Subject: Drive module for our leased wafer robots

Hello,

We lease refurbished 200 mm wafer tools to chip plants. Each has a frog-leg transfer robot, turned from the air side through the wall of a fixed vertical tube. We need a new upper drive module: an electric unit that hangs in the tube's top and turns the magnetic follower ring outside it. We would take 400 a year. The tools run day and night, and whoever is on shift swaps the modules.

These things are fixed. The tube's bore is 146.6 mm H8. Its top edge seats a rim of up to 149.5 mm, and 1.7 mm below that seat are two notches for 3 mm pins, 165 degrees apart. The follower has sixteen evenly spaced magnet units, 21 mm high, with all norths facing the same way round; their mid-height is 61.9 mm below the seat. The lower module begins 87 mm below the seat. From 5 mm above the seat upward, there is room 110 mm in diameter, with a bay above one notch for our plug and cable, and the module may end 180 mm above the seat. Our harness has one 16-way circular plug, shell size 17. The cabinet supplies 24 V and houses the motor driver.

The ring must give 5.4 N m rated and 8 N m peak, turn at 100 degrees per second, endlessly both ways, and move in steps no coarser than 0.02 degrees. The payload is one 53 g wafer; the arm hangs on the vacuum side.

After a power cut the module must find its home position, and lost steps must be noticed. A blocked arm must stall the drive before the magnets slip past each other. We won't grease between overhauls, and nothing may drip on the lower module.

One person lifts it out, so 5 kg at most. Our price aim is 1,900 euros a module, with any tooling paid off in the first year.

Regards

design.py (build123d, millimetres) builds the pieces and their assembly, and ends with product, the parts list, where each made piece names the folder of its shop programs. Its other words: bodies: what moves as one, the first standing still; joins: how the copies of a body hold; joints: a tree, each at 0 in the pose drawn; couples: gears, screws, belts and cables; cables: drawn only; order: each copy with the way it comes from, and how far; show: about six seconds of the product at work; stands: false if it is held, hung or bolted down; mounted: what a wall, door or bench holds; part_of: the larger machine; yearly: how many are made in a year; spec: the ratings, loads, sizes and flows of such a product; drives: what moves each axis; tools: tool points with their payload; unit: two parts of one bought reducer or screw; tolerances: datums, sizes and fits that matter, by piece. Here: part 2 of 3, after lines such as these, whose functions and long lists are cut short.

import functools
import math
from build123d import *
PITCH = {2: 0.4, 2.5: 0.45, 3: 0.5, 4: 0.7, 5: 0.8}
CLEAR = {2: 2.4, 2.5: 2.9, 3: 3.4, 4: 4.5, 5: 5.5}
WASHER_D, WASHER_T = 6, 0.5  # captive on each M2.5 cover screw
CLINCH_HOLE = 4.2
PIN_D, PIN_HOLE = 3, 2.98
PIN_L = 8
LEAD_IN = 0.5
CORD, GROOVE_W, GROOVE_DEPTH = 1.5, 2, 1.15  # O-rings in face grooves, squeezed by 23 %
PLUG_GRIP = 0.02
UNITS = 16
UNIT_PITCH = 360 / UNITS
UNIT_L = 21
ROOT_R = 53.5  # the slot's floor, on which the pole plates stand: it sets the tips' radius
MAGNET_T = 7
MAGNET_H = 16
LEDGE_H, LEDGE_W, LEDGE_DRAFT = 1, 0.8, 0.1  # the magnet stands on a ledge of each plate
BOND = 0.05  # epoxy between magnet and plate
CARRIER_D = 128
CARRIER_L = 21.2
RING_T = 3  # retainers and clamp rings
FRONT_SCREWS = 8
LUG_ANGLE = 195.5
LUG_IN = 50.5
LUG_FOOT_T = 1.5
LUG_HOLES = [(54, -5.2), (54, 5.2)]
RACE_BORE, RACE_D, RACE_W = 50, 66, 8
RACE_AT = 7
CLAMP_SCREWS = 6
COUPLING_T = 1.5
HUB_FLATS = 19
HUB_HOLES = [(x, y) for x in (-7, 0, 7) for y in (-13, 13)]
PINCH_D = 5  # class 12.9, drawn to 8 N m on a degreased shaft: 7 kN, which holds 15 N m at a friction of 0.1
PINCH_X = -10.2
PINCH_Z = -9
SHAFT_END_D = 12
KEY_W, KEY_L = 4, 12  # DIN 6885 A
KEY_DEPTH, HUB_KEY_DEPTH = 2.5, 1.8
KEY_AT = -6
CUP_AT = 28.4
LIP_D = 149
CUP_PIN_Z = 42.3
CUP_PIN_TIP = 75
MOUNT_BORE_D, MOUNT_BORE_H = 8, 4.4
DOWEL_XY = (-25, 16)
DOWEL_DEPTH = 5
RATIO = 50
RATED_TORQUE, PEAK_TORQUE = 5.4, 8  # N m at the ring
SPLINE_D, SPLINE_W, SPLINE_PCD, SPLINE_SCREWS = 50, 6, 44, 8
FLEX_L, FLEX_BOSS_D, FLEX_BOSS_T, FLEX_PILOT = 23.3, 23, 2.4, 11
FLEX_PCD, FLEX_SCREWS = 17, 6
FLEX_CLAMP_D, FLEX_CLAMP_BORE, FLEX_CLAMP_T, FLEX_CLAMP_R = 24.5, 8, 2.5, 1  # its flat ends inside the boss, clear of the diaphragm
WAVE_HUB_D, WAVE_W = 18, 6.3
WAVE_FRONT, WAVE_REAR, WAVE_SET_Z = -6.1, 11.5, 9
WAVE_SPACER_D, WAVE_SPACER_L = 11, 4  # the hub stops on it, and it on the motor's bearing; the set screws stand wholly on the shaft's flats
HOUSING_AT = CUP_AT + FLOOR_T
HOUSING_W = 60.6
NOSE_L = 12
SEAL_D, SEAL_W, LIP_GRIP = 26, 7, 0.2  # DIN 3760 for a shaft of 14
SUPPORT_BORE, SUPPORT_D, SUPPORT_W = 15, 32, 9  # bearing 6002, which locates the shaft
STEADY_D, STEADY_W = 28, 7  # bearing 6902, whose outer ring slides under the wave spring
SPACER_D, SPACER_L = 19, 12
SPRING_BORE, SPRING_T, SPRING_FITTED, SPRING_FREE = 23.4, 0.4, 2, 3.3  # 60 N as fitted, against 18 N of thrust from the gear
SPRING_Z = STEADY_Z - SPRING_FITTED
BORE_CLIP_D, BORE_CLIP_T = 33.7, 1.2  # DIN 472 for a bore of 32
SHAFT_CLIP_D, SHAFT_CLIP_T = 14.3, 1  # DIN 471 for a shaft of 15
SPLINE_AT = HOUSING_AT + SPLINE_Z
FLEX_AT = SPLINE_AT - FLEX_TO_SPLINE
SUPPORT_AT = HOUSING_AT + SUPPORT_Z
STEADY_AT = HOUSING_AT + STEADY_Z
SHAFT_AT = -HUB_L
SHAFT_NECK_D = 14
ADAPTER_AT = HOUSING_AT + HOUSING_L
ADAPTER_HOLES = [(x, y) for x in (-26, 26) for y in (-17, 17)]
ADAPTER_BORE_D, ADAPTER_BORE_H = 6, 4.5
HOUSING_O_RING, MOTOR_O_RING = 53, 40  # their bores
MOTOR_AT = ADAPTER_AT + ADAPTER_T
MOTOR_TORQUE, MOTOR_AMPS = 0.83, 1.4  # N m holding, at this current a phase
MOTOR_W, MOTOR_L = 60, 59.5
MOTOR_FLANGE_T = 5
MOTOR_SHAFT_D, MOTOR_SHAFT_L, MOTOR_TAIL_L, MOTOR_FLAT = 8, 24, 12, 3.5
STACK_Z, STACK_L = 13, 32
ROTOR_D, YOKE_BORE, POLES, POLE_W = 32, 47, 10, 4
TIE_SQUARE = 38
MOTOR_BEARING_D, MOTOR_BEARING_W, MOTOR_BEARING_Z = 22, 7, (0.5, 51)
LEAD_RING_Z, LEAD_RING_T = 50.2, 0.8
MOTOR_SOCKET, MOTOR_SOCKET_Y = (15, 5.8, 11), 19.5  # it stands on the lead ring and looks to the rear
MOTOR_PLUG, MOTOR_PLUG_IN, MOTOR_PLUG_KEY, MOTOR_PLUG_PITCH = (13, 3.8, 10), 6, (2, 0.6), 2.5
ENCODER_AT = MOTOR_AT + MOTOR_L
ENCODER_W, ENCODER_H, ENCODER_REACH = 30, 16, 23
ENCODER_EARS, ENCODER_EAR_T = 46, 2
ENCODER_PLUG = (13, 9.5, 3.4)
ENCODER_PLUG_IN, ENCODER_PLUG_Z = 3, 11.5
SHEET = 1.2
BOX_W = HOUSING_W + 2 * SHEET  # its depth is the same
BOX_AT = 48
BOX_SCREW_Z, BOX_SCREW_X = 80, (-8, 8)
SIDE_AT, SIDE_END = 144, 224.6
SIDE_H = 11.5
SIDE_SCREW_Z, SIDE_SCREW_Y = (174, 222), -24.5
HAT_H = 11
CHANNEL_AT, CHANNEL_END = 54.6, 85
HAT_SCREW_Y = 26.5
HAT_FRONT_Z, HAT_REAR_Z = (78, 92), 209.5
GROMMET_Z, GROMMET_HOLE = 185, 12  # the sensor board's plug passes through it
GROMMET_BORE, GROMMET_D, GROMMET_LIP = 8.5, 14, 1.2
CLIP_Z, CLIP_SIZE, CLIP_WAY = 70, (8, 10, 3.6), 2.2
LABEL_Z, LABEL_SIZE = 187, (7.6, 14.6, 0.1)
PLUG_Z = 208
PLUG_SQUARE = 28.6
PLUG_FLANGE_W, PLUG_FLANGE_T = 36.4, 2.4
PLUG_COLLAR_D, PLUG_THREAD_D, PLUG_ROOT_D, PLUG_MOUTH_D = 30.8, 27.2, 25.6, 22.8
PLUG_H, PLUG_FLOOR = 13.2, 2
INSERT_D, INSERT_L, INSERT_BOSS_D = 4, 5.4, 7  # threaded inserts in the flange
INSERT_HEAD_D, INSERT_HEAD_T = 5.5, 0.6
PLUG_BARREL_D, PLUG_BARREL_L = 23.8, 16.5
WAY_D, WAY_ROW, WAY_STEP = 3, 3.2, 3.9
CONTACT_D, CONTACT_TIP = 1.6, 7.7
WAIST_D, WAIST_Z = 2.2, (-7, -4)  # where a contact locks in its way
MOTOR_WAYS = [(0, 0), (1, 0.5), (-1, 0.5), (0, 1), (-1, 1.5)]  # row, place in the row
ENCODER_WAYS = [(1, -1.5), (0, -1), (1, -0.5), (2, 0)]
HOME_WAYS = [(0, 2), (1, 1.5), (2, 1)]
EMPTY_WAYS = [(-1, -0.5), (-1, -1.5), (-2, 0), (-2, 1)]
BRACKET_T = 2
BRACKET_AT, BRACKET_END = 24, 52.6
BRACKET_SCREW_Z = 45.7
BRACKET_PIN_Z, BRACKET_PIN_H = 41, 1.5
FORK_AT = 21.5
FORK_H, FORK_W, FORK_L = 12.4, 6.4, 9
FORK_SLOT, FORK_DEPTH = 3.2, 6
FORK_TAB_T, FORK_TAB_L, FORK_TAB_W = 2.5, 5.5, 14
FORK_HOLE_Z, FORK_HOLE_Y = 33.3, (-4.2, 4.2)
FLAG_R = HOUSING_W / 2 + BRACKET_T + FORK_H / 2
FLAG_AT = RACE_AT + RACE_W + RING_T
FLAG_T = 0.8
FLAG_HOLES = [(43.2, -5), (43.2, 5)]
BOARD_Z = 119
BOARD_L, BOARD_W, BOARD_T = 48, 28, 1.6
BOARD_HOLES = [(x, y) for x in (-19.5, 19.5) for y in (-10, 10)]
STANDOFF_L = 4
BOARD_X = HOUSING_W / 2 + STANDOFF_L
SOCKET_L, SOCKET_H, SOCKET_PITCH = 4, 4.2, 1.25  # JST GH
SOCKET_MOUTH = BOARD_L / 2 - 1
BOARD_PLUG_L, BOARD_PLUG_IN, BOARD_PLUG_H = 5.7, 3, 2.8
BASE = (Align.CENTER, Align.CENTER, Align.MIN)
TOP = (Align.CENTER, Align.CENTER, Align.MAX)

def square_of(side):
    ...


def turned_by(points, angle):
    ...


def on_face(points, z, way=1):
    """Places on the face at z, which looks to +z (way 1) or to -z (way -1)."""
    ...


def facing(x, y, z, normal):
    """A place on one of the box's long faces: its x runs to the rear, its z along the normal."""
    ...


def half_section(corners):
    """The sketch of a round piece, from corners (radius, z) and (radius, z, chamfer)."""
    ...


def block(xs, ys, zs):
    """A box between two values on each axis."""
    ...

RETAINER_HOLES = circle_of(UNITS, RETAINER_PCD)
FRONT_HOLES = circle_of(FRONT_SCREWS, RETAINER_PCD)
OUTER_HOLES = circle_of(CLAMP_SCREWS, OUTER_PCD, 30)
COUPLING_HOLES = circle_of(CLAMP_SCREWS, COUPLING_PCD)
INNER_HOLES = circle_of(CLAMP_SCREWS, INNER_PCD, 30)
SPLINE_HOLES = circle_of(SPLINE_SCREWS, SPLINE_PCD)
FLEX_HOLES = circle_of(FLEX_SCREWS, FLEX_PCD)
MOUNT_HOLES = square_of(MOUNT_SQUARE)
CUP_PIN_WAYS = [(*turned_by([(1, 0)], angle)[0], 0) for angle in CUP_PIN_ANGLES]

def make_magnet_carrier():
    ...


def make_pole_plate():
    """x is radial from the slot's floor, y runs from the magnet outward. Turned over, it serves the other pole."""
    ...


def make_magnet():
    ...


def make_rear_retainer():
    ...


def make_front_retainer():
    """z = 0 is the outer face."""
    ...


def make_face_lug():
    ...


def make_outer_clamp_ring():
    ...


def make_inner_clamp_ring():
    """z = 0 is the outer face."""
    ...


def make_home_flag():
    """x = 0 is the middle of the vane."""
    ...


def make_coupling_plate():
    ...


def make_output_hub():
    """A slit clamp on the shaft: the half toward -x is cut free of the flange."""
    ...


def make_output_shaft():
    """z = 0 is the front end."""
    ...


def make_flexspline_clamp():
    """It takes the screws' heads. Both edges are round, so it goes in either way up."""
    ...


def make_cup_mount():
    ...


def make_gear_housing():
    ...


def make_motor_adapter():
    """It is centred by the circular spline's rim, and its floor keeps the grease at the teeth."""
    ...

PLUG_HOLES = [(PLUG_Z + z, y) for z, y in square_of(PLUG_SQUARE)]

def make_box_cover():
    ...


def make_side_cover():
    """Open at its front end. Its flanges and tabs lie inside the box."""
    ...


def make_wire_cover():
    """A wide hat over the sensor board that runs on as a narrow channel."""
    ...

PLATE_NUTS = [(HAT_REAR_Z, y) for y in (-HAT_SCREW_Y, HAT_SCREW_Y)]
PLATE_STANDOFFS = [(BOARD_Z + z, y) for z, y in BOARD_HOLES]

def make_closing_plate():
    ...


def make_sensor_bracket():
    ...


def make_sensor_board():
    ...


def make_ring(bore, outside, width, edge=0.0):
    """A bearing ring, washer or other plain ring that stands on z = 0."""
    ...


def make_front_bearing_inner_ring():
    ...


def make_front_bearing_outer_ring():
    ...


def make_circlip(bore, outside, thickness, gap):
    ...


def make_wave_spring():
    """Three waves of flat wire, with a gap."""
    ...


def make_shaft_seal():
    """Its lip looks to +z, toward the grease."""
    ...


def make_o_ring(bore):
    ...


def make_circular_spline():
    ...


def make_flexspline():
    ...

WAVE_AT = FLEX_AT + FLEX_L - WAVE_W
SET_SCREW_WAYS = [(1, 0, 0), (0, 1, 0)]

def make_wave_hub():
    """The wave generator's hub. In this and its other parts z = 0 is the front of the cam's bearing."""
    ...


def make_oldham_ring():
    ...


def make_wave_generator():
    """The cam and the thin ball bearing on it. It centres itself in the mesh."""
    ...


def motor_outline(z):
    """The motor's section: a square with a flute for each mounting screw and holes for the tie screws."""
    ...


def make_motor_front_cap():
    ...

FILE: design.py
def make_motor_stator():
    with BuildPart() as stator:
        with BuildSketch():
            add(motor_outline(0))
            Circle(YOKE_BORE / 2, mode=Mode.SUBTRACT)
            with PolarLocations((ROTOR_D + YOKE_BORE) / 4, POLES):
                Rectangle((YOKE_BORE - ROTOR_D) / 2 + 1, POLE_W)
            with PolarLocations(ROTOR_D / 2, POLES):
                Rectangle(2.6, 2 * POLE_W + 0.6)
            Circle(ROTOR_D / 2 + 0.1, mode=Mode.SUBTRACT)
        extrude(amount=STACK_L)
    return stator.part


def make_motor_coil():
    """Wound on the pole that points along x. Its two ends are soldered to the lead ring."""
    with BuildPart() as coil:
        with BuildSketch(Plane.YZ.offset(ROTOR_D / 2 + 1.5)):
            RectangleRounded(POLE_W + 6.6, STACK_L + 6.6, 3.3)
            Rectangle(POLE_W, STACK_L, mode=Mode.SUBTRACT)
        extrude(amount=5)
        with Locations([(ROTOR_D / 2 + 4, side * POLE_W / 2, STACK_L / 2 + 1) for side in (-1, 1)]):
            Cylinder(0.8 / 2, LEAD_RING_Z - STACK_Z - STACK_L - 1, align=BASE)
    return coil.part


SOCKET_FOOT = LEAD_RING_Z + LEAD_RING_T
MOTOR_PLUG_AT = MOTOR_AT + SOCKET_FOOT + MOTOR_SOCKET[2] - MOTOR_PLUG_IN


def make_motor_rear_cap():
    start, seat = STACK_Z + STACK_L, MOTOR_BEARING_Z[1]
    with BuildPart() as cap:
        extrude(motor_outline(start), MOTOR_L - start)
        revolve(half_section([(0, start), (YOKE_BORE / 2, start), (YOKE_BORE / 2, seat), (MOTOR_BEARING_D / 2, seat),
                              (MOTOR_BEARING_D / 2, seat + MOTOR_BEARING_W), (9, seat + MOTOR_BEARING_W), (9, MOTOR_L), (0, MOTOR_L)]),
                Axis.Z, mode=Mode.SUBTRACT)
        with Locations(on_face(square_of(TIE_SQUARE), MOTOR_L)):
            Hole(5.6 / 2, 3)
        with Locations(on_face([(-ENCODER_EARS / 2, 0), (ENCODER_EARS / 2, 0)], MOTOR_L)):
            Hole(2.5 / 2, 6)
        with Locations((0, MOTOR_SOCKET_Y, SOCKET_FOOT)):
            Box(*MOTOR_SOCKET, align=BASE, mode=Mode.SUBTRACT)
    return cap.part


def make_motor_plug(grip=0.0):
    """A rib on one side keys it."""
    (width, depth, length), (key_w, key_h) = MOTOR_PLUG, MOTOR_PLUG_KEY
    with BuildPart() as plug:
        Box(width - grip, depth, length, align=BASE)
        add(block((-key_w / 2, key_w / 2), (depth / 2, depth / 2 + key_h), (0, length)))
    return plug.part


def make_motor_socket():
    with BuildPart() as socket:
        Box(*MOTOR_SOCKET, align=BASE)
        with Locations((0, 0, MOTOR_SOCKET[2] - MOTOR_PLUG_IN)):
            add(make_motor_plug(PLUG_GRIP), mode=Mode.SUBTRACT)
    return socket.part


def make_motor_rotor():
    """Two toothed halves on a magnet disc, half a tooth apart; the 50 teeth are left off."""
    shaft, drum, middle = MOTOR_SHAFT_D / 2, ROTOR_D / 2, STACK_Z + STACK_L / 2
    front, rear = MOTOR_BEARING_Z[0] + MOTOR_BEARING_W, MOTOR_BEARING_Z[1]
    with BuildPart() as rotor:
        revolve(half_section([
            (0, -MOTOR_SHAFT_L), (shaft, -MOTOR_SHAFT_L, LEAD_IN), (shaft, front), (shaft + 1.5, front), (shaft + 1.5, STACK_Z), (drum, STACK_Z),
            (drum, middle - 1), (drum - 2, middle - 1), (drum - 2, middle + 1), (drum, middle + 1), (drum, STACK_Z + STACK_L),
            (shaft + 1.5, STACK_Z + STACK_L), (shaft + 1.5, rear), (shaft, rear), (shaft, MOTOR_L + MOTOR_TAIL_L, LEAD_IN),
            (0, MOTOR_L + MOTOR_TAIL_L)]), Axis.Z)
        add(block((MOTOR_FLAT, shaft), (-shaft, shaft), (-MOTOR_SHAFT_L, -4)), mode=Mode.SUBTRACT)
        add(block((-shaft, shaft), (MOTOR_FLAT, shaft), (-MOTOR_SHAFT_L, -4)), mode=Mode.SUBTRACT)
    return rotor.part


def make_encoder_body():
    w, _, h = ENCODER_PLUG
    with BuildPart() as body:
        with BuildSketch():
            Circle(ENCODER_W / 2)
            Rectangle(ENCODER_W, ENCODER_REACH, align=(Align.CENTER, Align.MAX))
        extrude(amount=ENCODER_H)
        with BuildSketch():
            SlotCenterToCenter(ENCODER_EARS, 7)
            with Locations((-ENCODER_EARS / 2, 0), (ENCODER_EARS / 2, 0)):
                Circle(CLEAR[2.5] / 2, mode=Mode.SUBTRACT)
        extrude(amount=ENCODER_EAR_T)
        revolve(half_section([(0, 0), (5, 0), (5, 2), (13.5, 2), (13.5, ENCODER_H - 1.5), (0, ENCODER_H - 1.5)]), Axis.Z, mode=Mode.SUBTRACT)
        # The read head reaches round the wheel's rim
        for zs in ((2, 4.2), (5.6, 10)):
            add(block((-6, 6), (-14, -9), zs))
        add(block(((PLUG_GRIP - w) / 2, (w - PLUG_GRIP) / 2), (-ENCODER_REACH, ENCODER_PLUG_IN - ENCODER_REACH),
                  (ENCODER_PLUG_Z - h / 2, ENCODER_PLUG_Z + h / 2)), mode=Mode.SUBTRACT)
    return body.part


def make_encoder_wheel():
    bore = MOTOR_SHAFT_D / 2
    with BuildPart() as wheel:
        revolve(half_section([(bore, 3), (7, 3), (7, 4.7), (12.5, 4.7), (12.5, 5.1), (6, 5.1), (6, 11), (bore, 11)]), Axis.Z)
    return wheel.part


def make_block(size):
    with BuildPart() as part:
        Box(*size, align=BASE)
    return part.part


def make_home_switch():
    """x runs from the fork's tips to the rear, z up from the bracket."""
    with BuildPart() as switch:
        add(block((0, FORK_L), (-FORK_W / 2, FORK_W / 2), (0, FORK_H)))
        add(block((FORK_L, FORK_L + FORK_TAB_L), (-FORK_TAB_W / 2, FORK_TAB_W / 2), (0, FORK_TAB_T)))
        add(block((0, FORK_DEPTH), (-FORK_W, FORK_W), ((FORK_H - FORK_SLOT) / 2, (FORK_H + FORK_SLOT) / 2)), mode=Mode.SUBTRACT)
        with Locations([(FORK_HOLE_Z - FORK_AT, y) for y in FORK_HOLE_Y]):
            Hole(CLEAR[2] / 2)
    return switch.part


def way_at(way):
    return way[0] * WAY_ROW, way[1] * WAY_STEP


def make_receptacle():
    """z = 0 is the flange's face, which lies behind the panel. The three-start coupling thread is drawn as ribs."""
    root, crest = PLUG_ROOT_D / 2, PLUG_THREAD_D / 2
    ribs = [corner for z in (3.2, 6.2, 9.2) for corner in ((root, z), (crest, z + 0.5), (crest, z + 1.7), (root, z + 2.2))]
    with BuildPart() as shell:
        with BuildSketch():
            RectangleRounded(PLUG_FLANGE_W, PLUG_FLANGE_W, 3.5)
        extrude(amount=-PLUG_FLANGE_T)
        with Locations(square_of(PLUG_SQUARE)):
            Cylinder(INSERT_BOSS_D / 2, INSERT_L, align=TOP)
            Hole(INSERT_D / 2)
        revolve(half_section([
            (0, -PLUG_BARREL_L), (PLUG_BARREL_D / 2, -PLUG_BARREL_L, LEAD_IN), (PLUG_BARREL_D / 2, 0), (PLUG_COLLAR_D / 2, 0),
            (PLUG_COLLAR_D / 2, 2.4, 0.3), (root, 2.4), *ribs, (root, 11.8), (crest, 12.2), (crest, PLUG_H, 0.3), (PLUG_MOUTH_D / 2, PLUG_H, 0.3),
            (PLUG_MOUTH_D / 2, PLUG_FLOOR), (0, PLUG_FLOOR)]), Axis.Z)
        with BuildSketch(Plane.XY.offset(PLUG_FLOOR)):
            for angle, width in ((0, 3.2), (98, 1.8), (-98, 1.8)):
                Rectangle(PLUG_MOUTH_D / 2 + 0.9, width, rotation=angle, align=(Align.MIN, Align.CENTER))
        extrude(amount=PLUG_H, mode=Mode.SUBTRACT)
        with Locations([way_at(way) for way in MOTOR_WAYS + ENCODER_WAYS + HOME_WAYS + EMPTY_WAYS]):
            Hole(WAY_D / 2)
            with Locations((0, 0, WAIST_Z[0])):
                add(make_ring(WAIST_D, WAY_D, WAIST_Z[1] - WAIST_Z[0]))
    return shell.part


def make_insert():
    """The screw draws its head against the back of the flange."""
    bore, body, head, end = 2.5 / 2, INSERT_D / 2, INSERT_HEAD_D / 2, INSERT_L + INSERT_HEAD_T
    with BuildPart() as insert:
        revolve(half_section([(bore, 0), (body, 0), (body, INSERT_L), (head, INSERT_L), (head, end), (bore, end)]), Axis.Z)
    return insert.part


def make_contact():
    with BuildPart() as contact:
        revolve(half_section([(0, -PLUG_BARREL_L), (WAY_D / 2, -PLUG_BARREL_L), (WAY_D / 2, WAIST_Z[0]), (WAIST_D / 2, WAIST_Z[0]),
                              (WAIST_D / 2, WAIST_Z[1]), (WAY_D / 2, WAIST_Z[1]), (WAY_D / 2, -3), (CONTACT_D / 2, -2),
                              (CONTACT_D / 2, CONTACT_TIP, 0.5), (0, CONTACT_TIP)]), Axis.Z)
    return contact.part


def plug_width(ways):
    return (ways + 1) * SOCKET_PITCH


def make_board_socket(ways):
    """Its mouth is at x = 0 and looks to +x."""
    half = (plug_width(ways) - PLUG_GRIP) / 2
    with BuildPart() as socket:
        add(block((-SOCKET_L, 0), (-half - 1, half + 1), (0, SOCKET_H)))
        add(block((-BOARD_PLUG_IN, 0), (-half, half), ((SOCKET_H - BOARD_PLUG_H) / 2, (SOCKET_H + BOARD_PLUG_H) / 2)), mode=Mode.SUBTRACT)
    return socket.part


def make_board_plug(ways):
    half = plug_width(ways) / 2
    with BuildPart() as plug:
        add(block((-BOARD_PLUG_IN, BOARD_PLUG_L - BOARD_PLUG_IN), (-half, half), ((SOCKET_H - BOARD_PLUG_H) / 2, (SOCKET_H + BOARD_PLUG_H) / 2)))
    return plug.part


def make_grommet():
    """z = 0 is the sheet's inner face."""
    bore, groove, rim = GROMMET_BORE / 2, GROMMET_HOLE / 2, GROMMET_D / 2
    with BuildPart() as grommet:
        revolve(half_section([(bore, -GROMMET_LIP, 0.5), (rim, -GROMMET_LIP, 0.6), (rim, 0), (groove, 0), (groove, SHEET), (rim, SHEET),
                              (rim, SHEET + GROMMET_LIP, 0.6), (bore, SHEET + GROMMET_LIP, 0.5)]), Axis.Z)
    return grommet.part


def make_cable_clip():
    """Open at one side, so that the leads slip in and out."""
    length, width, _ = CLIP_SIZE
    with BuildPart() as clip:
        Box(*CLIP_SIZE, align=BASE)
        add(block((-length, length), (-2, width), (CLIP_WAY - 0.45, CLIP_WAY + 0.45)), mode=Mode.SUBTRACT)
    return clip.part


# ---------------------------------------------------------------- standard parts
def screw(head, d, length, socket, socket_top, socket_depth):
    """A screw from its head's corners (radius, z), with a hexagon socket."""
    with BuildPart() as part:
        revolve(half_section([(0, -length), (d / 2, -length, 0.12 * d), *head, (0, head[-1][1])]), Axis.Z)
        with BuildSketch(Plane.XY.offset(socket_top)):
            RegularPolygon(socket / 2, 6, major_radius=False)
        extrude(amount=-socket_depth, mode=Mode.SUBTRACT)
    return part.part


def make_cap_screw(d, length):
    head, socket = {2: (3.8, 1.5), 3: (5.5, 2.5), 4: (7, 3), 5: (8.5, 4)}[d]
    return screw([(d / 2, 0), (head / 2, 0), (head / 2, d, 0.1 * d)], d, length, socket, d, 0.55 * d)


def make_button_screw(d, length):
    head, high, socket = {2.5: (4.7, 1.4, 1.5), 3: (5.7, 1.65, 2)}[d]
    dome = [(head / 2 * r, high * z) for r, z in ((1, 0), (1, 0.15), (0.91, 0.4), (0.7, 0.74), (0.41, 1))]
    return screw([(d / 2, 0), *dome], d, length, socket, high, 0.7 * high)


def make_washer_screw(length):
    """An M2.5 button screw with its captive washer, which bears on z = 0."""
    with BuildPart() as part:
        Cylinder(WASHER_D / 2, WASHER_T, align=BASE)
        with Locations((0, 0, WASHER_T)):
            add(make_button_screw(2.5, length))
    return part.part


def make_sunk_screw(length):
    return screw([(1.5, -1.86), (3.36, 0)], 3, length, 2, 0, 1.3)


def make_set_screw(length):
    return screw([(1.5, 0)], 3, length, 1.5, 0, 2)


def make_clinch_nut():
    with BuildPart() as nut:
        revolve(half_section([(1.25, -0.9), (CLINCH_HOLE / 2, -0.9), (CLINCH_HOLE / 2, 0), (3.15, 0), (3.15, 1.5), (1.25, 1.5)]), Axis.Z)
    return nut.part


def make_pin():
    with BuildPart() as pin:
        Cylinder(PIN_D / 2, PIN_L, align=BASE)
        chamfer(pin.edges().filter_by(GeomType.CIRCLE), 0.3)
    return pin.part


def make_key():
    with BuildPart() as key:
        with BuildSketch():
            SlotOverall(KEY_L, KEY_W)
        extrude(amount=KEY_W)
    return key.part


# ---------------------------------------------------------------- places
MODULE = Location(Plane((0, 0, LIP_D / 2), x_dir=(0, 1, 0), z_dir=(1, 0, 0)))
OUTSIDE, INSIDE = BOX_W / 2, HOUSING_W / 2
PX, NX, PY = (1, 0, 0), (-1, 0, 0), (0, 1, 0)
UNIT_ANGLES = [UNIT_PITCH * (k + 0.5) for k in range(UNITS)]
UNIT_PLACES = [Rot(0, 0, angle) * Pos(ROOT_R, 0, UNIT_L / 2) for angle in UNIT_ANGLES]
RECEPTACLE = facing(-INSIDE, 0, PLUG_Z, NX)
BOARD = facing(BOARD_X, 0, BOARD_Z, PX)
SWITCH_SOCKET = BOARD * Rot(0, 0, 180) * Pos(SOCKET_MOUTH, 0, BOARD_T)
SUPPLY_SOCKET = BOARD * Pos(SOCKET_MOUTH, 0, BOARD_T)
ENCODER_SOCKET = Pos(0, ENCODER_PLUG_IN - ENCODER_REACH - ENCODER_PLUG[1] / 2, ENCODER_AT + ENCODER_PLUG_Z - ENCODER_PLUG[2] / 2)
FORK_X = INSIDE + BRACKET_T

# Faces under the cover screws
SEATS = {
    "box": [facing(x, side * OUTSIDE, BOX_SCREW_Z, (0, side, 0)) for side in (-1, 1) for x in BOX_SCREW_X],
    "side, near": [facing(-OUTSIDE, SIDE_SCREW_Y, z, NX) for z in SIDE_SCREW_Z],
    "side, far": [facing(OUTSIDE, SIDE_SCREW_Y, z, PX) for z in SIDE_SCREW_Z],
    "encoder": on_face([(-ENCODER_EARS / 2, 0), (ENCODER_EARS / 2, 0)], ENCODER_AT + ENCODER_EAR_T),
    "hat": [facing(OUTSIDE + SHEET, y, z, PX) for z in (*HAT_FRONT_Z, HAT_REAR_Z) for y in (-HAT_SCREW_Y, HAT_SCREW_Y)],
    "board": [BOARD * at for at in on_face(BOARD_HOLES, BOARD_T)],
}

if __name__ == "__main__":
    magnet, pole_plate, contact, coil = make_magnet(), make_pole_plate(), make_contact(), make_motor_coil()
    clinch_nut, pin, insert = make_clinch_nut(), make_pin(), make_insert()
    standoff, tie_screw = make_ring(2.5, CLINCH_HOLE, STANDOFF_L), make_cap_screw(3, 50)
    m2x5, m3x12, m4x10, m4x12 = make_cap_screw(2, 5), make_cap_screw(3, 12), make_cap_screw(4, 10), make_cap_screw(4, 12)
    m25x4, flag_screw, cover_screw = make_button_screw(2.5, 4), make_washer_screw(4), make_washer_screw(6)
    m3x6, m3x8, sunk, set_screw = make_button_screw(3, 6), make_button_screw(3, 8), make_sunk_screw(8), make_set_screw(5)
    motor_inner, motor_outer = make_ring(MOTOR_SHAFT_D, 12.5, MOTOR_BEARING_W), make_ring(12.7, MOTOR_BEARING_D, MOTOR_BEARING_W)
    MOTOR = MODULE * Pos(0, 0, MOTOR_AT)
    assembly = Compound(children=[
        MODULE * Pos(0, 0, CUP_AT) * make_cup_mount(),  # Cup mount-1
        *[MODULE * facing(0, 0, CUP_AT + CUP_PIN_Z, way) * Pos(0, 0, CUP_PIN_TIP - PIN_L) * pin for way in CUP_PIN_WAYS],  # Alignment pin
        *[MODULE * at * m4x12 for at in on_face(MOUNT_HOLES, CUP_AT + MOUNT_BORE_H, -1)],  # Mount screw, thread lock
        MODULE * Pos(0, 0, RACE_AT) * make_ring(RACE_BORE, 57.8, RACE_W, LEAD_IN),  # Ring bearing inner race-1
        MODULE * Pos(0, 0, RACE_AT) * make_ring(58, RACE_D, RACE_W, LEAD_IN),  # Ring bearing outer race-1
        MODULE * Pos(0, 0, RACE_AT - RING_T) * make_inner_clamp_ring(),  # Inner clamp ring-1
        *[MODULE * at * sunk for at in on_face(INNER_HOLES, RACE_AT - RING_T, -1)],  # Inner clamp screw, thread lock
        MODULE * make_magnet_carrier(),  # Magnet carrier-1
        *[MODULE * at * Pos(LEDGE_H, 0, 0) * magnet for at in UNIT_PLACES],  # Magnet
        *[MODULE * at * Rot(flip, 0, 0) * Pos(0, MAGNET_T / 2 + BOND, 0) * pole_plate for at in UNIT_PLACES for flip in (0, 180)],  # Pole plate
        MODULE * Pos(0, 0, -RING_T) * make_front_retainer(),  # Front retainer-1
        *[MODULE * at * sunk for at in on_face(FRONT_HOLES, -RING_T, -1)],  # Front retainer screw, thread lock
        MODULE * Pos(0, 0, CARRIER_L) * make_rear_retainer(),  # Rear retainer-1
        *[MODULE * at * m3x8 for at in on_face(RETAINER_HOLES, CARRIER_L + RING_T)],  # Rear retainer screw, thread lock
        MODULE * Rot(0, 0, LUG_ANGLE) * Location((LUG_IN, 0, -RING_T), (180, 0, 0)) * make_face_lug(),  # Face lug-1
        *[MODULE * at * m25x4 for at in on_face(turned_by(LUG_HOLES, LUG_ANGLE), -RING_T - LUG_FOOT_T, -1)],  # Lug screw, thread lock
        MODULE * Pos(0, 0, RACE_AT + RACE_W) * make_outer_clamp_ring(),  # Outer clamp ring-1
        *[MODULE * at * m3x8 for at in on_face(OUTER_HOLES, FLAG_AT)],  # Outer clamp screw, thread lock
        MODULE * Pos(FLAG_R, 0, FLAG_AT) * make_home_flag(),  # Home flag-1
        *[MODULE * at * flag_screw for at in on_face(FLAG_HOLES, FLAG_AT + FLAG_T)],  # Flag screw, thread lock
        MODULE * make_coupling_plate(),  # Coupling plate-1
        *[MODULE * at * m3x6 for at in on_face(COUPLING_HOLES, 0, -1)],  # Coupling screw, thread lock
        MODULE * make_output_hub(),  # Output hub-1
        *[MODULE * at * m3x6 for at in on_face(HUB_HOLES, COUPLING_T)],  # Hub screw, thread lock
        MODULE * facing(PINCH_X, HUB_FLATS / 2, PINCH_Z, PY) * make_cap_screw(PINCH_D, 20),  # Pinch screw, thread lock-1
        MODULE * facing(SHAFT_END_D / 2 - KEY_DEPTH, 0, KEY_AT, PX) * make_key(),  # Key-1
        MODULE * Pos(0, 0, SHAFT_AT) * make_output_shaft(),  # Output shaft-1
        MODULE * Pos(0, 0, SUPPORT_AT) * make_ring(SUPPORT_BORE, 20.4, SUPPORT_W, 0.3),  # Shaft bearing inner ring-1
        MODULE * Pos(0, 0, SUPPORT_AT) * make_ring(20.6, SUPPORT_D, SUPPORT_W, 0.3),  # Shaft bearing outer ring-1
        MODULE * Pos(0, 0, STEADY_AT + STEADY_W) * make_ring(SUPPORT_BORE + 0.1, SPACER_D, SPACER_L, 0.2),  # Bearing spacer-1
        MODULE * Pos(0, 0, STEADY_AT) * make_front_bearing_inner_ring(),  # Front bearing inner ring-1
        MODULE * Pos(0, 0, STEADY_AT) * make_front_bearing_outer_ring(),  # Front bearing outer ring-1
        MODULE * Pos(0, 0, HOUSING_AT + SPRING_Z) * make_wave_spring(),  # Wave spring-1
        MODULE * Pos(0, 0, HOUSING_AT - NOSE_L) * make_shaft_seal(),  # Shaft seal-1
        MODULE * Pos(0, 0, STEADY_AT - SHAFT_CLIP_T) * make_circlip(SHAFT_CLIP_D, 18.7, SHAFT_CLIP_T, 2),  # Shaft circlip-1
        MODULE * Pos(0, 0, SUPPORT_AT + SUPPORT_W) * make_circlip(27.5, BORE_CLIP_D, BORE_CLIP_T, 8),  # Bore circlip-1
        MODULE * Pos(0, 0, HOUSING_AT) * make_gear_housing(),  # Gear housing-1
        MODULE * Pos(*DOWEL_XY, HOUSING_AT + DOWEL_DEPTH - PIN_L) * pin,  # Housing dowel-1
        MODULE * Pos(0, 0, FLEX_AT) * make_flexspline(),  # Flexspline-1
        MODULE * Pos(0, 0, FLEX_AT + FLEX_BOSS_T) * make_flexspline_clamp(),  # Flexspline clamp-1
        *[MODULE * at * m4x10 for at in on_face(FLEX_HOLES, FLEX_AT + FLEX_BOSS_T + FLEX_CLAMP_T)],  # Flexspline screw, thread lock
        MODULE * Pos(0, 0, SPLINE_AT) * make_circular_spline(),  # Circular spline-1
        *[MODULE * at * m3x12 for at in on_face(SPLINE_HOLES, SPLINE_AT + SPLINE_W)],  # Spline screw, thread lock
        MODULE * Pos(0, 0, WAVE_AT) * make_wave_generator(),  # Wave generator-1
        MODULE * Pos(0, 0, WAVE_AT) * make_oldham_ring(),  # Oldham ring-1
        MODULE * Pos(0, 0, WAVE_AT) * make_wave_hub(),  # Wave generator hub-1
        MODULE * Pos(0, 0, WAVE_AT + WAVE_REAR) * make_ring(MOTOR_SHAFT_D + 0.1, WAVE_SPACER_D, WAVE_SPACER_L, 0.2),  # Hub spacer-1
        *[MODULE * facing(0, 0, WAVE_AT + WAVE_SET_Z, way) * Pos(0, 0, MOTOR_FLAT + 5) * set_screw for way in SET_SCREW_WAYS],  # Set screw, thread lock
        MODULE * Pos(0, 0, ADAPTER_AT) * make_motor_adapter(),  # Motor adapter-1
        MODULE * Pos(0, 0, ADAPTER_AT - GROOVE_DEPTH / 2) * make_o_ring(HOUSING_O_RING),  # Housing O-ring-1
        MODULE * Pos(0, 0, MOTOR_AT - GROOVE_DEPTH / 2) * make_o_ring(MOTOR_O_RING),  # Motor O-ring-1
        *[MODULE * at * m3x12 for at in on_face(ADAPTER_HOLES, MOTOR_AT - ADAPTER_BORE_H)],  # Adapter screw, thread lock
        MOTOR * make_motor_front_cap(),  # Motor front cap-1
        MOTOR * Pos(0, 0, STACK_Z) * make_motor_stator(),  # Motor stator-1
        *[MOTOR * Location((0, 0, STACK_Z + STACK_L / 2), (0, 0, 360 * k / POLES)) * coil for k in range(POLES)],  # Motor coil
        MOTOR * Pos(0, 0, LEAD_RING_Z) * make_ring(30, YOKE_BORE, LEAD_RING_T),  # Motor lead ring-1
        MOTOR * Pos(0, MOTOR_SOCKET_Y, SOCKET_FOOT) * make_motor_socket(),  # Motor socket-1
        MODULE * Pos(0, MOTOR_SOCKET_Y, MOTOR_PLUG_AT) * make_motor_plug(),  # Motor plug-1
        MOTOR * make_motor_rear_cap(),  # Motor rear cap-1
        *[MOTOR * at * tie_screw for at in on_face(square_of(TIE_SQUARE), MOTOR_L - 3)],  # Motor tie screw
        *[MOTOR * Pos(0, 0, z) * motor_outer for z in MOTOR_BEARING_Z],  # Motor bearing outer ring
        *[MOTOR * Pos(0, 0, z) * motor_inner for z in MOTOR_BEARING_Z],  # Motor bearing inner ring
        MOTOR * make_motor_rotor(),  # Motor rotor-1
        *[MOTOR * at * m4x12 for at in on_face(MOUNT_HOLES, MOTOR_FLANGE_T)],  # Motor screw, thread lock
        MODULE * Pos(0, 0, ENCODER_AT) * make_encoder_body(),  # Encoder body-1
        MODULE * Pos(0, 0, ENCODER_AT) * make_encoder_wheel(),  # Encoder wheel-1
        MODULE * ENCODER_SOCKET * make_block(ENCODER_PLUG),  # Encoder plug-1
        MODULE * facing(INSIDE, 0, BRACKET_AT, PX) * make_sensor_bracket(),  # Sensor bracket-1
        MODULE * facing(INSIDE + BRACKET_PIN_H - PIN_L, 0, BRACKET_PIN_Z, PX) * pin,  # Bracket dowel-1
        MODULE * facing(FORK_X, 0, BRACKET_SCREW_Z, PX) * cover_screw,  # Bracket screw, thread lock-1
        MODULE * facing(FORK_X, 0, FORK_AT, PX) * make_home_switch(),  # Home switch-1
        *[MODULE * facing(FORK_X + FORK_TAB_T, y, FORK_HOLE_Z, PX) * m2x5 for y in FORK_HOLE_Y],  # Switch screw
        MODULE * facing(-OUTSIDE, 0, BOX_AT, PX) * make_box_cover(),  # Box cover-1

        MODULE * facing(0, -OUTSIDE - SIDE_H, SIDE_AT, PY) * make_side_cover(),  # Side cover-1
        *[MODULE * facing(side * (INSIDE - SHEET), SIDE_SCREW_Y, z, (-side, 0, 0)) * clinch_nut for side in (-1, 1) for z in SIDE_SCREW_Z],  # Side cover nut
        MODULE * facing(OUTSIDE, 0, BOX_AT, NX) * make_closing_plate(),  # Closing plate-1
        *[MODULE * facing(INSIDE, y, z, NX) * clinch_nut for z, y in PLATE_NUTS],  # Plate nut
        *[MODULE * facing(INSIDE, y, z, PX) * standoff for z, y in PLATE_STANDOFFS],  # Standoff
        MODULE * facing(INSIDE, 0, GROMMET_Z, PX) * make_grommet(),  # Grommet-1
        MODULE * facing(OUTSIDE, 0, CLIP_Z, PX) * make_cable_clip(),  # Cable clip-1
        MODULE * BOARD * make_sensor_board(),  # Sensor board-1
        MODULE * SWITCH_SOCKET * make_board_socket(3),  # Switch socket-1
        MODULE * SWITCH_SOCKET * make_board_plug(3),  # Switch plug-1
        MODULE * SUPPLY_SOCKET * make_board_socket(4),  # Supply socket-1
        MODULE * SUPPLY_SOCKET * make_board_plug(4),  # Supply plug-1
        MODULE * facing(OUTSIDE + HAT_H, 0, CHANNEL_AT, NX) * make_wire_cover(),  # Wire cover-1
        MODULE * RECEPTACLE * make_receptacle(),  # Receptacle-1
        *[MODULE * RECEPTACLE * Pos(*way_at(way)) * contact for way in MOTOR_WAYS + ENCODER_WAYS + HOME_WAYS],  # Contact pin
        *[MODULE * facing(-INSIDE, y, z, PX) * insert for z, y in PLUG_HOLES],  # Receptacle insert
        *[MODULE * facing(-OUTSIDE, y, z, NX) * cover_screw for z, y in PLUG_HOLES],  # Receptacle screw, thread lock
        *[MODULE * at * cover_screw for seats in SEATS.values() for at in seats],  # Cover screw
        MODULE * facing(-OUTSIDE, 0, LABEL_Z, NX) * make_block(LABEL_SIZE),  # Label-1
    ])


# ---------------------------------------------------------------- the product
def world(x, y, z):
    """A point of the module's frame in the product's."""
    return [z, x, y + LIP_D / 2]


def copies(name, count, first=1):
    return [f"{name}-{k}" for k in range(first, first + count)]


def seated(group):
    """The cover screws that stand on one group of SEATS."""
    before = list(SEATS)[:list(SEATS).index(group)]
    return copies("Cover screw", len(SEATS[group]), 1 + sum(len(SEATS[other]) for other in before))


def put(what, way=None, travel=30):
    step = {"put": [what] if isinstance(what, str) else what}
    return {**step, "from": way, "travel": travel} if way else step


def wire(d, colour, corners, radius):
    """A lead along straight runs, with a bend of that radius at each corner."""
    points = [Vector(world(*corner)) for corner in corners]
    runs = [(b - a).normalized() for a, b in zip(points, points[1:])]
    through = [(points[0], runs[0])]
    for at, before, after in zip(points[1:], runs, runs[1:]):
        back = radius * math.tan(math.radians(before.get_angle(after)) / 2)
        through += [(at - before * back, before), (at + after * back, after)]
    through.append((points[-1], runs[-1]))
    return {"d": d, "finish": f"{colour} plastic", "through": [["frame", list(at), list(way)] for at, way in through]}


def contact_end(way):
    z, y = way_at(way)
    return PLUG_BARREL_L - INSIDE, y, PLUG_Z + z


PLUG_X = BOARD_X + BOARD_T + SOCKET_H / 2
PLUG_REACH = SOCKET_MOUTH + BOARD_PLUG_L - BOARD_PLUG_IN


def motor_lead(k, colour):
    """From the motor's plug, in a bow that is long enough to pull it."""
    pole, start, (end, y, z) = (k - 2) * MOTOR_PLUG_PITCH, MOTOR_PLUG_AT + MOTOR_PLUG[2], contact_end(MOTOR_WAYS[k])
    x = 12 + (z - PLUG_Z) / 2
    return wire(1.3, colour, [(pole, MOTOR_SOCKET_Y, start), (pole, MOTOR_SOCKET_Y, start + 13), (x, y, start + 19), (x, y, z), (end, y, z)], 5)


def encoder_lead(k, colour):
    """It turns in the side cover."""
    x, low, (end, y, z) = (k - 1.5) * 2.54, -37, contact_end(ENCODER_WAYS[k])
    start, mouth = ENCODER_AT + ENCODER_PLUG_Z, ENCODER_PLUG_IN - ENCODER_REACH - ENCODER_PLUG[1]
    return wire(1, colour, [(x, mouth, start), (x, low, start), (x, low, z), (x, y, z), (end, y, z)], 5)


def home_lead(k, colour):
    """From the sensor board, down through the grommet."""
    pole, low, (end, y, z) = (1.5 - k) * SOCKET_PITCH, 22, contact_end(HOME_WAYS[k])
    return wire(1, colour, [(PLUG_X, pole, BOARD_Z + PLUG_REACH), (PLUG_X, pole, GROMMET_Z), (low, pole, GROMMET_Z), (low, pole, GROMMET_Z + 7),
                            (low, y, GROMMET_Z + 15), (low, y, z), (end, y, z)], 5)


def switch_lead(k, colour, lane):
    pole, start, end = (1 - k) * SOCKET_PITCH, FORK_AT + FORK_L, BOARD_Z - PLUG_REACH
    low = OUTSIDE + CLIP_WAY
    return wire(0.9, colour, [(FLAG_R, pole, start), (FLAG_R, pole, start + 2), (FLAG_R - 1, lane, start + 8), (low, lane, BRACKET_SCREW_Z + 3),
                              (low, pole, CLIP_Z - 8), (low, pole, CLIP_Z + 8), (PLUG_X, pole, end - 5), (PLUG_X, pole, end)], 6)


FRONT, REAR, NEAR, FAR, UP, DOWN = [-1, 0, 0], [1, 0, 0], [0, -1, 0], [0, 1, 0], [0, 0, 1], [0, 0, -1]
MOTOR_UNIT = f"five-phase stepper motor, 60 mm frame, 0.72 deg, {MOTOR_AMPS} A, {MOTOR_TORQUE} N m, double shaft, sealed bearings, rear socket"
GEAR_UNIT = f"strain wave gear component set with Oldham hub, size 14, ratio {RATIO}"
ENCODER_UNIT = "incremental optical encoder, 1000 lines, 5 V, push-on wheel"
RING_BEARING = f"four-point thin-section ball bearing {RACE_BORE}x{RACE_D}x{RACE_W}, sealed"
SHAFT_BEARING = f"deep groove ball bearing 6002-2RS, {SUPPORT_BORE}x{SUPPORT_D}x{SUPPORT_W}, sealed"
FRONT_BEARING = f"deep groove ball bearing 6902-2RS, {SUPPORT_BORE}x{STEADY_D}x{STEADY_W}, sealed"
PLUG_UNIT = "circular plastic receptacle CPC 17-16, square flange with threaded inserts, with 12 gold pin contacts of 13 A"
MOTOR_FIXED = ["Motor front cap-1", "Motor stator-1", *copies("Motor coil", POLES), "Motor lead ring-1", "Motor socket-1", "Motor rear cap-1",
               *copies("Motor tie screw", 4), *copies("Motor bearing outer ring", 2)]
WAVE_PARTS = ["Wave generator-1", "Oldham ring-1", "Wave generator hub-1"]
MOTOR_TURNING = ["Motor rotor-1", *copies("Motor bearing inner ring", 2)]
BLACK_ANODISED = {"material": "aluminium 6061-T6", "finish": "#1b1b1e anodised aluminium"}
BLACK_SHEET = {"material": "aluminium 5052-H32", "finish": "#29292c matt paint"}
BRIGHT = {"material": "stainless steel 304", "finish": "stainless steel"}


def bought(name, finish, material, grams, **more):
    return {"bought": name, "finish": finish, "material": material, "grams": grams, **more}


def standard(name):
    return {"bought": name, "finish": "stainless steel"}


def tapping(d, start, end):
    return {"male": False, "d": d, "pitch": PITCH[d], "from": list(start), "to": list(end)}


def washer_screw(length):
    thread = {**tapping(2.5, (0, 0, 0), (0, 0, WASHER_T - length)), "male": True}
    return bought(f"button head socket screw ISO 7380 M2.5x{length} with captive washer", "stainless steel", "stainless steel 304",
                  round(0.2 + 0.04 * length, 2), threads=[thread])


def fit(d, z, size, position=0.03):
    return {"at": [0, d / 2, z], "size": size, "position": position, "ra": 0.8}


def level(at, place):
    return {"at": list(at), "place": place}


def held(datums, *features):
    return {"general": "ISO 2768-mK", "datums": datums, "features": list(features)}


def unit_steps(k):
    """Two pole plates bonded to a magnet."""
    a = math.radians(UNIT_ANGLES[k])
    side = [0, -math.sin(a), math.cos(a)]
    return {"group": f"unit {k + 1}", "steps": [put(f"Magnet-{k + 1}"), put(f"Pole plate-{2 * k + 1}", side, 10),
                                                put(f"Pole plate-{2 * k + 2}", [-v for v in side], 10)]}


product = {
    "name": "Wafer robot drive module",
    "yearly": 400,
    "part_of": "frog-leg wafer transfer robot",
    "stands": False,
    "mounted": ["Cup mount-1"],  # in service it hangs by its lip in the hub tube, ring downward
    "pieces": {
        "Cup mount": {"folder": "cup_mount", **BLACK_ANODISED},
        "Magnet carrier": {"folder": "magnet_carrier", **BLACK_ANODISED},
        "Gear housing": {"folder": "gear_housing", **BLACK_ANODISED},
        "Motor adapter": {"folder": "motor_adapter", **BLACK_ANODISED},
        "Pole plate": {"folder": "pole_plate", "material": "sintered steel", "finish": "nickel"},  # soft magnetic iron powder
        "Front retainer": {"folder": "front_retainer", **BRIGHT},
        "Rear retainer": {"folder": "rear_retainer", **BRIGHT},
        "Outer clamp ring": {"folder": "outer_clamp_ring", **BRIGHT},
        "Inner clamp ring": {"folder": "inner_clamp_ring", **BRIGHT},
        "Face lug": {"folder": "face_lug", "material": "stainless steel 303", "finish": "stainless steel"},
        "Output hub": {"folder": "output_hub", "material": "alloy steel 42CrMo4", "finish": "blackened steel"},
        "Coupling plate": {"folder": "coupling_plate", "material": "stainless spring steel 301", "finish": "stainless steel"},
        "Flexspline clamp": {"folder": "flexspline_clamp", "material": "alloy steel 42CrMo4", "finish": "blackened steel"},
        "Output shaft": {"folder": "output_shaft", "material": "alloy steel 42CrMo4", "finish": "blackened steel"},
        "Home flag": {"folder": "home_flag", "material": "steel DC01", "finish": "blackened steel"},
        "Sensor bracket": {"folder": "sensor_bracket", "material": "steel DC01", "finish": "blackened steel"},
        "Box cover": {"folder": "box_cover", **BLACK_SHEET},
        "Side cover": {"folder": "side_cover", **BLACK_SHEET},
        "Closing plate": {"folder": "closing_plate", **BLACK_SHEET},
        "Wire cover": {"folder": "wire_cover", **BLACK_SHEET},
        "Sensor board": {"folder": "sensor_board", "material": "FR4", "finish": "green plastic"},
        "Magnet": bought(f"NdFeB block magnet N42 {UNIT_L}x{MAGNET_H}x{MAGNET_T}, plated, magnetised through its thickness, north face marked",
                         "#9c9a8a metal", "neodymium", 17.6),
        "Ring bearing inner race": bought(RING_BEARING, "steel", "bearing steel 100Cr6", 36),
        "Ring bearing outer race": bought(RING_BEARING, "steel", "bearing steel 100Cr6", 44),
        "Shaft bearing inner ring": bought(SHAFT_BEARING, "steel", "bearing steel 100Cr6", 10),
        "Shaft bearing outer ring": bought(SHAFT_BEARING, "steel", "bearing steel 100Cr6", 21),
        "Front bearing inner ring": bought(FRONT_BEARING, "steel", "bearing steel 100Cr6", 5),
        "Front bearing outer ring": bought(FRONT_BEARING, "steel", "bearing steel 100Cr6", 11),
        "Bearing spacer": bought(f"ground spacer sleeve {SUPPORT_BORE}x{SPACER_D}x{SPACER_L}", "steel", "steel C45", 10),
        "Hub spacer": bought(f"ground spacer sleeve {MOTOR_SHAFT_D}x{WAVE_SPACER_D}x{WAVE_SPACER_L}", "steel", "steel C45", 1.4),
        "Wave spring": bought(f"bearing preload wave spring for a bore of {STEADY_D}, free height {SPRING_FREE}, 60 N at {SPRING_FITTED}",
                              "blackened steel", "spring steel", 0.6, flexible=True),
        "Shaft seal": bought(f"radial shaft seal DIN 3760 A {SHAFT_NECK_D}x{SEAL_D}x{SEAL_W}, NBR", "black rubber", "rubber NBR", 4),
        "Housing O-ring": {"bought": f"ORING {HOUSING_O_RING}x{CORD}", "material": "rubber NBR"},
        "Motor O-ring": {"bought": f"ORING {MOTOR_O_RING}x{CORD}", "material": "rubber NBR"},
        "Shaft circlip": bought("circlip DIN 471 15x1", "blackened steel", "spring steel", 0.7, flexible=True),
        "Bore circlip": bought("circlip DIN 472 32x1.2", "blackened steel", "spring steel", 2.2, flexible=True),
        "Key": bought(f"parallel key DIN 6885 A {KEY_W}x{KEY_W}x{KEY_L}", "steel", "steel C45", 1.4),
        # The set's grease goes on the teeth and the cup's wall, and fills the room between the cam and the motor's pilot
        "Circular spline": bought(GEAR_UNIT, "blackened steel", "steel", 42),
        "Flexspline": bought(GEAR_UNIT, "steel", "steel", 16),
        "Wave generator": bought(GEAR_UNIT, "steel", "steel", 27),
        "Oldham ring": bought(GEAR_UNIT, "blackened steel", "steel", 4),
        "Wave generator hub": bought(GEAR_UNIT, "steel", "steel", 16, threads=[
            tapping(3, [v * WAVE_HUB_D / 2 for v in way[:2]] + [WAVE_SET_Z], [v * MOTOR_SHAFT_D / 2 for v in way[:2]] + [WAVE_SET_Z]) for way in SET_SCREW_WAYS]),
        "Motor front cap": bought(MOTOR_UNIT, "aluminium", "aluminium", 75),
        "Motor stator": bought(MOTOR_UNIT, "black paint", "electrical steel", 370),
        "Motor coil": bought(MOTOR_UNIT, "copper", "copper", 8),
        "Motor lead ring": bought(MOTOR_UNIT, "green plastic", "FR4", 2),
        "Motor socket": bought(MOTOR_UNIT, "white plastic", "PA6", 1),
        "Motor plug": bought(f"keyed crimp plug, 5 ways, {MOTOR_PLUG_PITCH} mm pitch, 3 A", "white plastic", "PA6", 0.6),
        "Motor rear cap": bought(MOTOR_UNIT, "aluminium", "aluminium", 80, threads=[
            tapping(2.5, (x, 0, MOTOR_L), (x, 0, MOTOR_L - 6)) for x in (-ENCODER_EARS / 2, ENCODER_EARS / 2)]),
        "Motor tie screw": bought(MOTOR_UNIT, "zinc steel", "steel", 3),
        "Motor bearing outer ring": bought(MOTOR_UNIT, "steel", "steel", 8),
        "Motor bearing inner ring": bought(MOTOR_UNIT, "steel", "steel", 4),
        "Motor rotor": bought(MOTOR_UNIT, "steel", "steel", 210),
        "Encoder body": bought(ENCODER_UNIT, "black plastic", "PC", 14),
        "Encoder wheel": bought(ENCODER_UNIT, "aluminium", "aluminium", 2),
        "Encoder plug": bought("keyed crimp plug, 5 ways, 2.54 mm pitch", "black plastic", "PA6", 0.6),
        "Home switch": bought("slotted optical home switch with three leads, LED 20 mA", "black plastic", "PC", 2),
        "Switch socket": bought("JST GH socket, 3 ways, side entry", "white plastic", "PA6", 0.2),
        "Switch plug": bought("JST GH plug, 3 ways", "white plastic", "PA6", 0.1),
        "Supply socket": bought("JST GH socket, 4 ways, side entry", "white plastic", "PA6", 0.2),
        "Supply plug": bought("JST GH plug, 4 ways", "white plastic", "PA6", 0.1),
        "Receptacle": bought(PLUG_UNIT, "#222226 plastic", "PA6-GF30", 14),
        "Contact pin": bought(PLUG_UNIT, "gold", "brass", 0.4),
        "Receptacle insert": bought(PLUG_UNIT, "brass", "brass", 0.4, threads=[tapping(2.5, (0, 0, 0), (0, 0, INSERT_L + INSERT_HEAD_T))]),
        "Grommet": bought(f"rubber grommet for a hole of {GROMMET_HOLE}, bore {GROMMET_BORE}", "black rubber", "rubber", 0.4),
        "Cable clip": bought("self-adhesive flat cable clip", "white plastic", "PA6", 0.3),
        "Label": bought("self-adhesive polyester label", "white plastic", "PET", 0.02),
        **dict.fromkeys(["Alignment pin", "Housing dowel", "Bracket dowel"], standard(f"ISO2338 {PIN_D}x{PIN_L}")),
        **dict.fromkeys(["Mount screw, thread lock", "Motor screw, thread lock"], standard("ISO4762 M4x12")),
        **dict.fromkeys(["Spline screw, thread lock", "Adapter screw, thread lock"], standard("ISO4762 M3x12")),
        **dict.fromkeys(["Inner clamp screw, thread lock", "Front retainer screw, thread lock"], standard("ISO10642 M3x8")),
        **dict.fromkeys(["Rear retainer screw, thread lock", "Outer clamp screw, thread lock"], standard("ISO7380 M3x8")),
        **dict.fromkeys(["Coupling screw, thread lock", "Hub screw, thread lock"], {"bought": "ISO7380 M3x6"}),  # class 10.9, drawn to 1.3 N m
        **dict.fromkeys(["Cover screw", "Receptacle screw, thread lock", "Bracket screw, thread lock"], washer_screw(6)),
        "Flag screw, thread lock": washer_screw(4),
        "Lug screw, thread lock": standard("ISO7380 M2.5x4"),
        **dict.fromkeys(["Side cover nut", "Plate nut"], standard("CLINCH M2.5")),
        "Flexspline screw, thread lock": {"bought": "ISO4762 M4x10"},
        "Pinch screw, thread lock": {"bought": f"ISO4762 M{PINCH_D}x20"},
        "Switch screw": standard("ISO4762 M2x5"),
        "Set screw, thread lock": {"bought": "ISO4026 M3x5"},
        "Standoff": standard(f"STANDOFF M2.5x{STANDOFF_L}"),
    },
    "bodies": {
        "frame": ["Cup mount-1"],
        "ring": ["Magnet carrier-1", *copies("Magnet", UNITS), *copies("Pole plate", 2 * UNITS), "Front retainer-1", "Rear retainer-1",
                 *copies("Front retainer screw, thread lock", FRONT_SCREWS), *copies("Rear retainer screw, thread lock", UNITS),
                 "Face lug-1", *copies("Lug screw, thread lock", 2),
                 "Ring bearing outer race-1", "Outer clamp ring-1", *copies("Outer clamp screw, thread lock", CLAMP_SCREWS), "Home flag-1",
                 *copies("Flag screw, thread lock", 2), "Coupling plate-1", *copies("Coupling screw, thread lock", CLAMP_SCREWS),
                 "Output hub-1", *copies("Hub screw, thread lock", len(HUB_HOLES)), "Pinch screw, thread lock-1", "Key-1", "Output shaft-1",
                 "Shaft bearing inner ring-1", "Bearing spacer-1", "Front bearing inner ring-1", "Shaft circlip-1",
                 "Flexspline-1", "Flexspline clamp-1", *copies("Flexspline screw, thread lock", FLEX_SCREWS)],
        "rotor": [*MOTOR_TURNING, *WAVE_PARTS, "Hub spacer-1", *copies("Set screw, thread lock", 2), "Encoder wheel-1"],
    },
    "joins": [
        *[[f"Pole plate-{k + 1}", f"Magnet-{k // 2 + 1}", "glue"] for k in range(2 * UNITS)],  # epoxy
        *[[plate, "Magnet carrier-1", "glue"] for plate in copies("Pole plate", 2 * UNITS)],  # epoxy, so that the ring has no backlash
        *[[pin, "Cup mount-1", "press"] for pin in copies("Alignment pin", 2)],
        *[[part, "Gear housing-1", "press"] for part in ("Housing dowel-1", "Bracket dowel-1", "Shaft seal-1")],
        *[[ring, "Output shaft-1", "press"] for ring in ("Shaft bearing inner ring-1", "Front bearing inner ring-1")],
        ["Shaft circlip-1", "Output shaft-1", "snap"],
        ["Bore circlip-1", "Gear housing-1", "snap"],
        ["Output hub-1", "Output shaft-1", "clamp"],
        *[[insert, "Receptacle-1", "press"] for insert in copies("Receptacle insert", 4)],  # knurled
        ["Encoder wheel-1", "Motor rotor-1", "press"],
        ["Encoder plug-1", "Encoder body-1", "press"],  # it latches
        ["Motor plug-1", "Motor socket-1", "press"],  # it latches
        # Nuts and standoffs are self-clinching: the sheet flows into a groove in each
        *[[nut, "Side cover-1", "press"] for nut in copies("Side cover nut", 4)],
        *[[part, "Closing plate-1", "press"] for part in copies("Plate nut", 2) + copies("Standoff", 4)],
        ["Cable clip-1", "Closing plate-1", "glue"],
        ["Grommet-1", "Closing plate-1", "snap"],
        *[[f"{end} socket-1", "Sensor board-1", "solder"] for end in ("Switch", "Supply")],
        *[[f"{end} plug-1", f"{end} socket-1", "press"] for end in ("Switch", "Supply")],  # they latch
        ["Label-1", "Box cover-1", "glue"],
    ],
    "joints": [
        {"name": "ring", "type": "hinge", "on": "frame", "moves": "ring", "at": world(0, 0, RACE_AT + RACE_W / 2), "axis": REAR},
        {"name": "motor rotor", "type": "hinge", "on": "frame", "moves": "rotor", "at": world(0, 0, MOTOR_AT + MOTOR_L / 2), "axis": REAR},
    ],
    "couples": [{"follows": "motor rotor", "drive": "ring", "ratio": -RATIO, "between": ["Wave generator-1", "Flexspline-1"], "unit": True}],
    # Rated is the gear set's figure. At DRIVER_AMPS the motor stalls at 0.2 N m, which is 8 N m at the ring with the gear at its best.
    # Such magnets slip at 9.6 N m, so a blocked arm stalls the motor first, and the encoder sees it.
    "drives": [{"joint": "ring", "by": ["Motor stator-1", "Motor rotor-1"], "rated": RATED_TORQUE, "peak": PEAK_TORQUE, "speed": 100, "brake": False}],
    # The payload is one 200 mm wafer. The arm on the vacuum side carries it, and passes only torque to this ring
    "tools": [{"on": "Magnet carrier-1", "at": world(-CARRIER_D / 2, 0, UNIT_L / 2), "payload_kg": 0.053}],
    # Supply: the driver, the fused supplies and the stop circuit, which cuts the driver's power, are in the host's cabinet.
    #   Motor:   five-phase driver on 24 V, set to DRIVER_AMPS, 0.34 A of the motor's 1.4 A a phase;
    #            five leads of AWG 22 from the receptacle to its plug.
    #   Encoder: 5 V, 60 mA, from the controller; 5 V, ground, A and B from the receptacle to its plug.
    #   Home:    5 V, 25 mA, from the controller; 5 V, ground and signal from the receptacle to the sensor board,
    #            and LED, common and collector from the board to the home switch.
    # There is no brake, and no cable crosses the joint.
    "cables": [
        *[motor_lead(k, colour) for k, colour in enumerate(["blue", "red", "orange", "green", "black"])],
        *[encoder_lead(k, colour) for k, colour in enumerate(["black", "yellow", "red", "brown"])],
        *[home_lead(k, colour) for k, colour in enumerate(["red", "black", "white"])],
        *[switch_lead(k, colour, lane) for k, (colour, lane) in enumerate([("orange", 4.6), ("green", -4), ("white", -5.2)])],
    ],
    "order": [
        *[unit_steps(k) for k in range(UNITS)],
        {"group": "ring", "steps": [
            put("Magnet carrier-1"), put("Front retainer-1", FRONT), put(copies("Front retainer screw, thread lock", FRONT_SCREWS), FRONT),
            *[put(f"@unit {k + 1}", REAR) for k in range(UNITS)],
            put("Rear retainer-1", REAR), put(copies("Rear retainer screw, thread lock", UNITS), REAR),
            put(["Ring bearing inner race-1", "Ring bearing outer race-1"], REAR),
            put("Outer clamp ring-1", REAR), put(copies("Outer clamp screw, thread lock", CLAMP_SCREWS), REAR),
            put("Home flag-1", REAR), put(copies("Flag screw, thread lock", 2), REAR, 12),
            put("Face lug-1", FRONT), put(copies("Lug screw, thread lock", 2), FRONT)]},
        {"group": "motor", "steps": [
            put(MOTOR_FIXED + MOTOR_TURNING), put("Hub spacer-1", FRONT), put(WAVE_PARTS, FRONT),
            put("Set screw, thread lock-1", FAR), put("Set screw, thread lock-2", UP),
            put(["Encoder body-1", "Encoder wheel-1"], REAR), put(seated("encoder"), REAR, 12)]},
        {"group": "coupling", "steps": [put("Output hub-1"), put("Coupling plate-1", REAR), put(copies("Hub screw, thread lock", len(HUB_HOLES)), REAR)]},
        {"group": "home switch", "steps": [put("Sensor bracket-1"), put("Home switch-1", FAR), put(copies("Switch screw", 2), FAR)]},
        {"group": "cup", "steps": [put("Cup mount-1"), *[put(f"Alignment pin-{k}", [0, x, y]) for k, (x, y, _) in enumerate(CUP_PIN_WAYS, 1)]]},
        {"group": "side cover", "steps": [
            put("Side cover-1"), put(copies("Side cover nut", 2), FAR, 10), put(copies("Side cover nut", 2, 3), NEAR, 10)]},
        {"group": "box", "steps": [
            put("Box cover-1"), {"put": ["@side cover"], "path": [[0, 0, 16], [0, 70, 0]]}, put(seated("side, near"), NEAR, 12),
            put(["Receptacle-1", *copies("Receptacle insert", 4), *copies("Contact pin", 12)], FAR, 80),
            put(copies("Receptacle screw, thread lock", 4), NEAR, 12)]},
        {"group": "board", "steps": [put("Sensor board-1"), put(["Switch socket-1", "Supply socket-1"], FAR)]},
        {"group": "closing plate", "steps": [
            put("Closing plate-1"), put(copies("Plate nut", 2) + copies("Standoff", 4), NEAR), put(["Grommet-1", "Cable clip-1"], FAR),
            put("@board", FAR), put(seated("board"), FAR)]},
        put("Gear housing-1"), put("Housing dowel-1", FRONT), put("Bracket dowel-1", FAR), put("Wave spring-1", REAR, 70),
        put(["Front bearing inner ring-1", "Front bearing outer ring-1"], REAR, 70), put("Bearing spacer-1", REAR, 60),
        put(["Shaft bearing inner ring-1", "Shaft bearing outer ring-1"], REAR, 50), put("Bore circlip-1", REAR, 40),
        put("Output shaft-1", REAR, 120), put("Shaft circlip-1", FRONT, 55), put("Shaft seal-1", FRONT, 50),
        put("Flexspline-1", REAR, 30), put("Flexspline clamp-1", REAR, 30), put(copies("Flexspline screw, thread lock", FLEX_SCREWS), REAR, 35),
        put("Circular spline-1", REAR), put(copies("Spline screw, thread lock", SPLINE_SCREWS), REAR),
        put("Housing O-ring-1", REAR), put("Motor adapter-1", REAR), put(copies("Adapter screw, thread lock", 4), REAR),
        put("Motor O-ring-1", REAR), put("@motor", REAR, 40), put(copies("Motor screw, thread lock", 4), REAR, 90),
        put("@cup", FRONT, 100), put(copies("Mount screw, thread lock", 4), FRONT, 60),
        {"put": ["@home switch"], "path": [[0, 2, 0], [60, 0, 0], [0, 50, 0]]}, put("Bracket screw, thread lock-1", FAR, 55),
        put("Key-1", FAR), put("@ring", FRONT, 50),
        put("Inner clamp ring-1", FRONT), put(copies("Inner clamp screw, thread lock", CLAMP_SCREWS), FRONT),
        # The pinch screw comes last, so that the leaves lie flat
        put("@coupling", FRONT), put(copies("Coupling screw, thread lock", CLAMP_SCREWS), FRONT), put("Pinch screw, thread lock-1", UP, 90),
        put("@box", REAR, 150), put(seated("box")[:2], DOWN), put(seated("box")[2:], UP),
        {"put": ["Encoder plug-1"], "path": [[0, 0, -5], [15, 0, 0], [0, 0, 20], [0, 60, 0]]},
        {"put": ["Motor plug-1"], "path": [[12, 0, 0], [0, 60, 0]]},
        {"put": ["@closing plate"], "path": [[0, 10, 0], [30, 0, 0], [0, 50, 0]]}, put(seated("side, far"), FAR, 12),
        {"put": ["Switch plug-1"], "path": [[-6, 0, 0], [0, 20, 0]]}, {"put": ["Supply plug-1"], "path": [[6, 0, 0], [0, 20, 0]]},
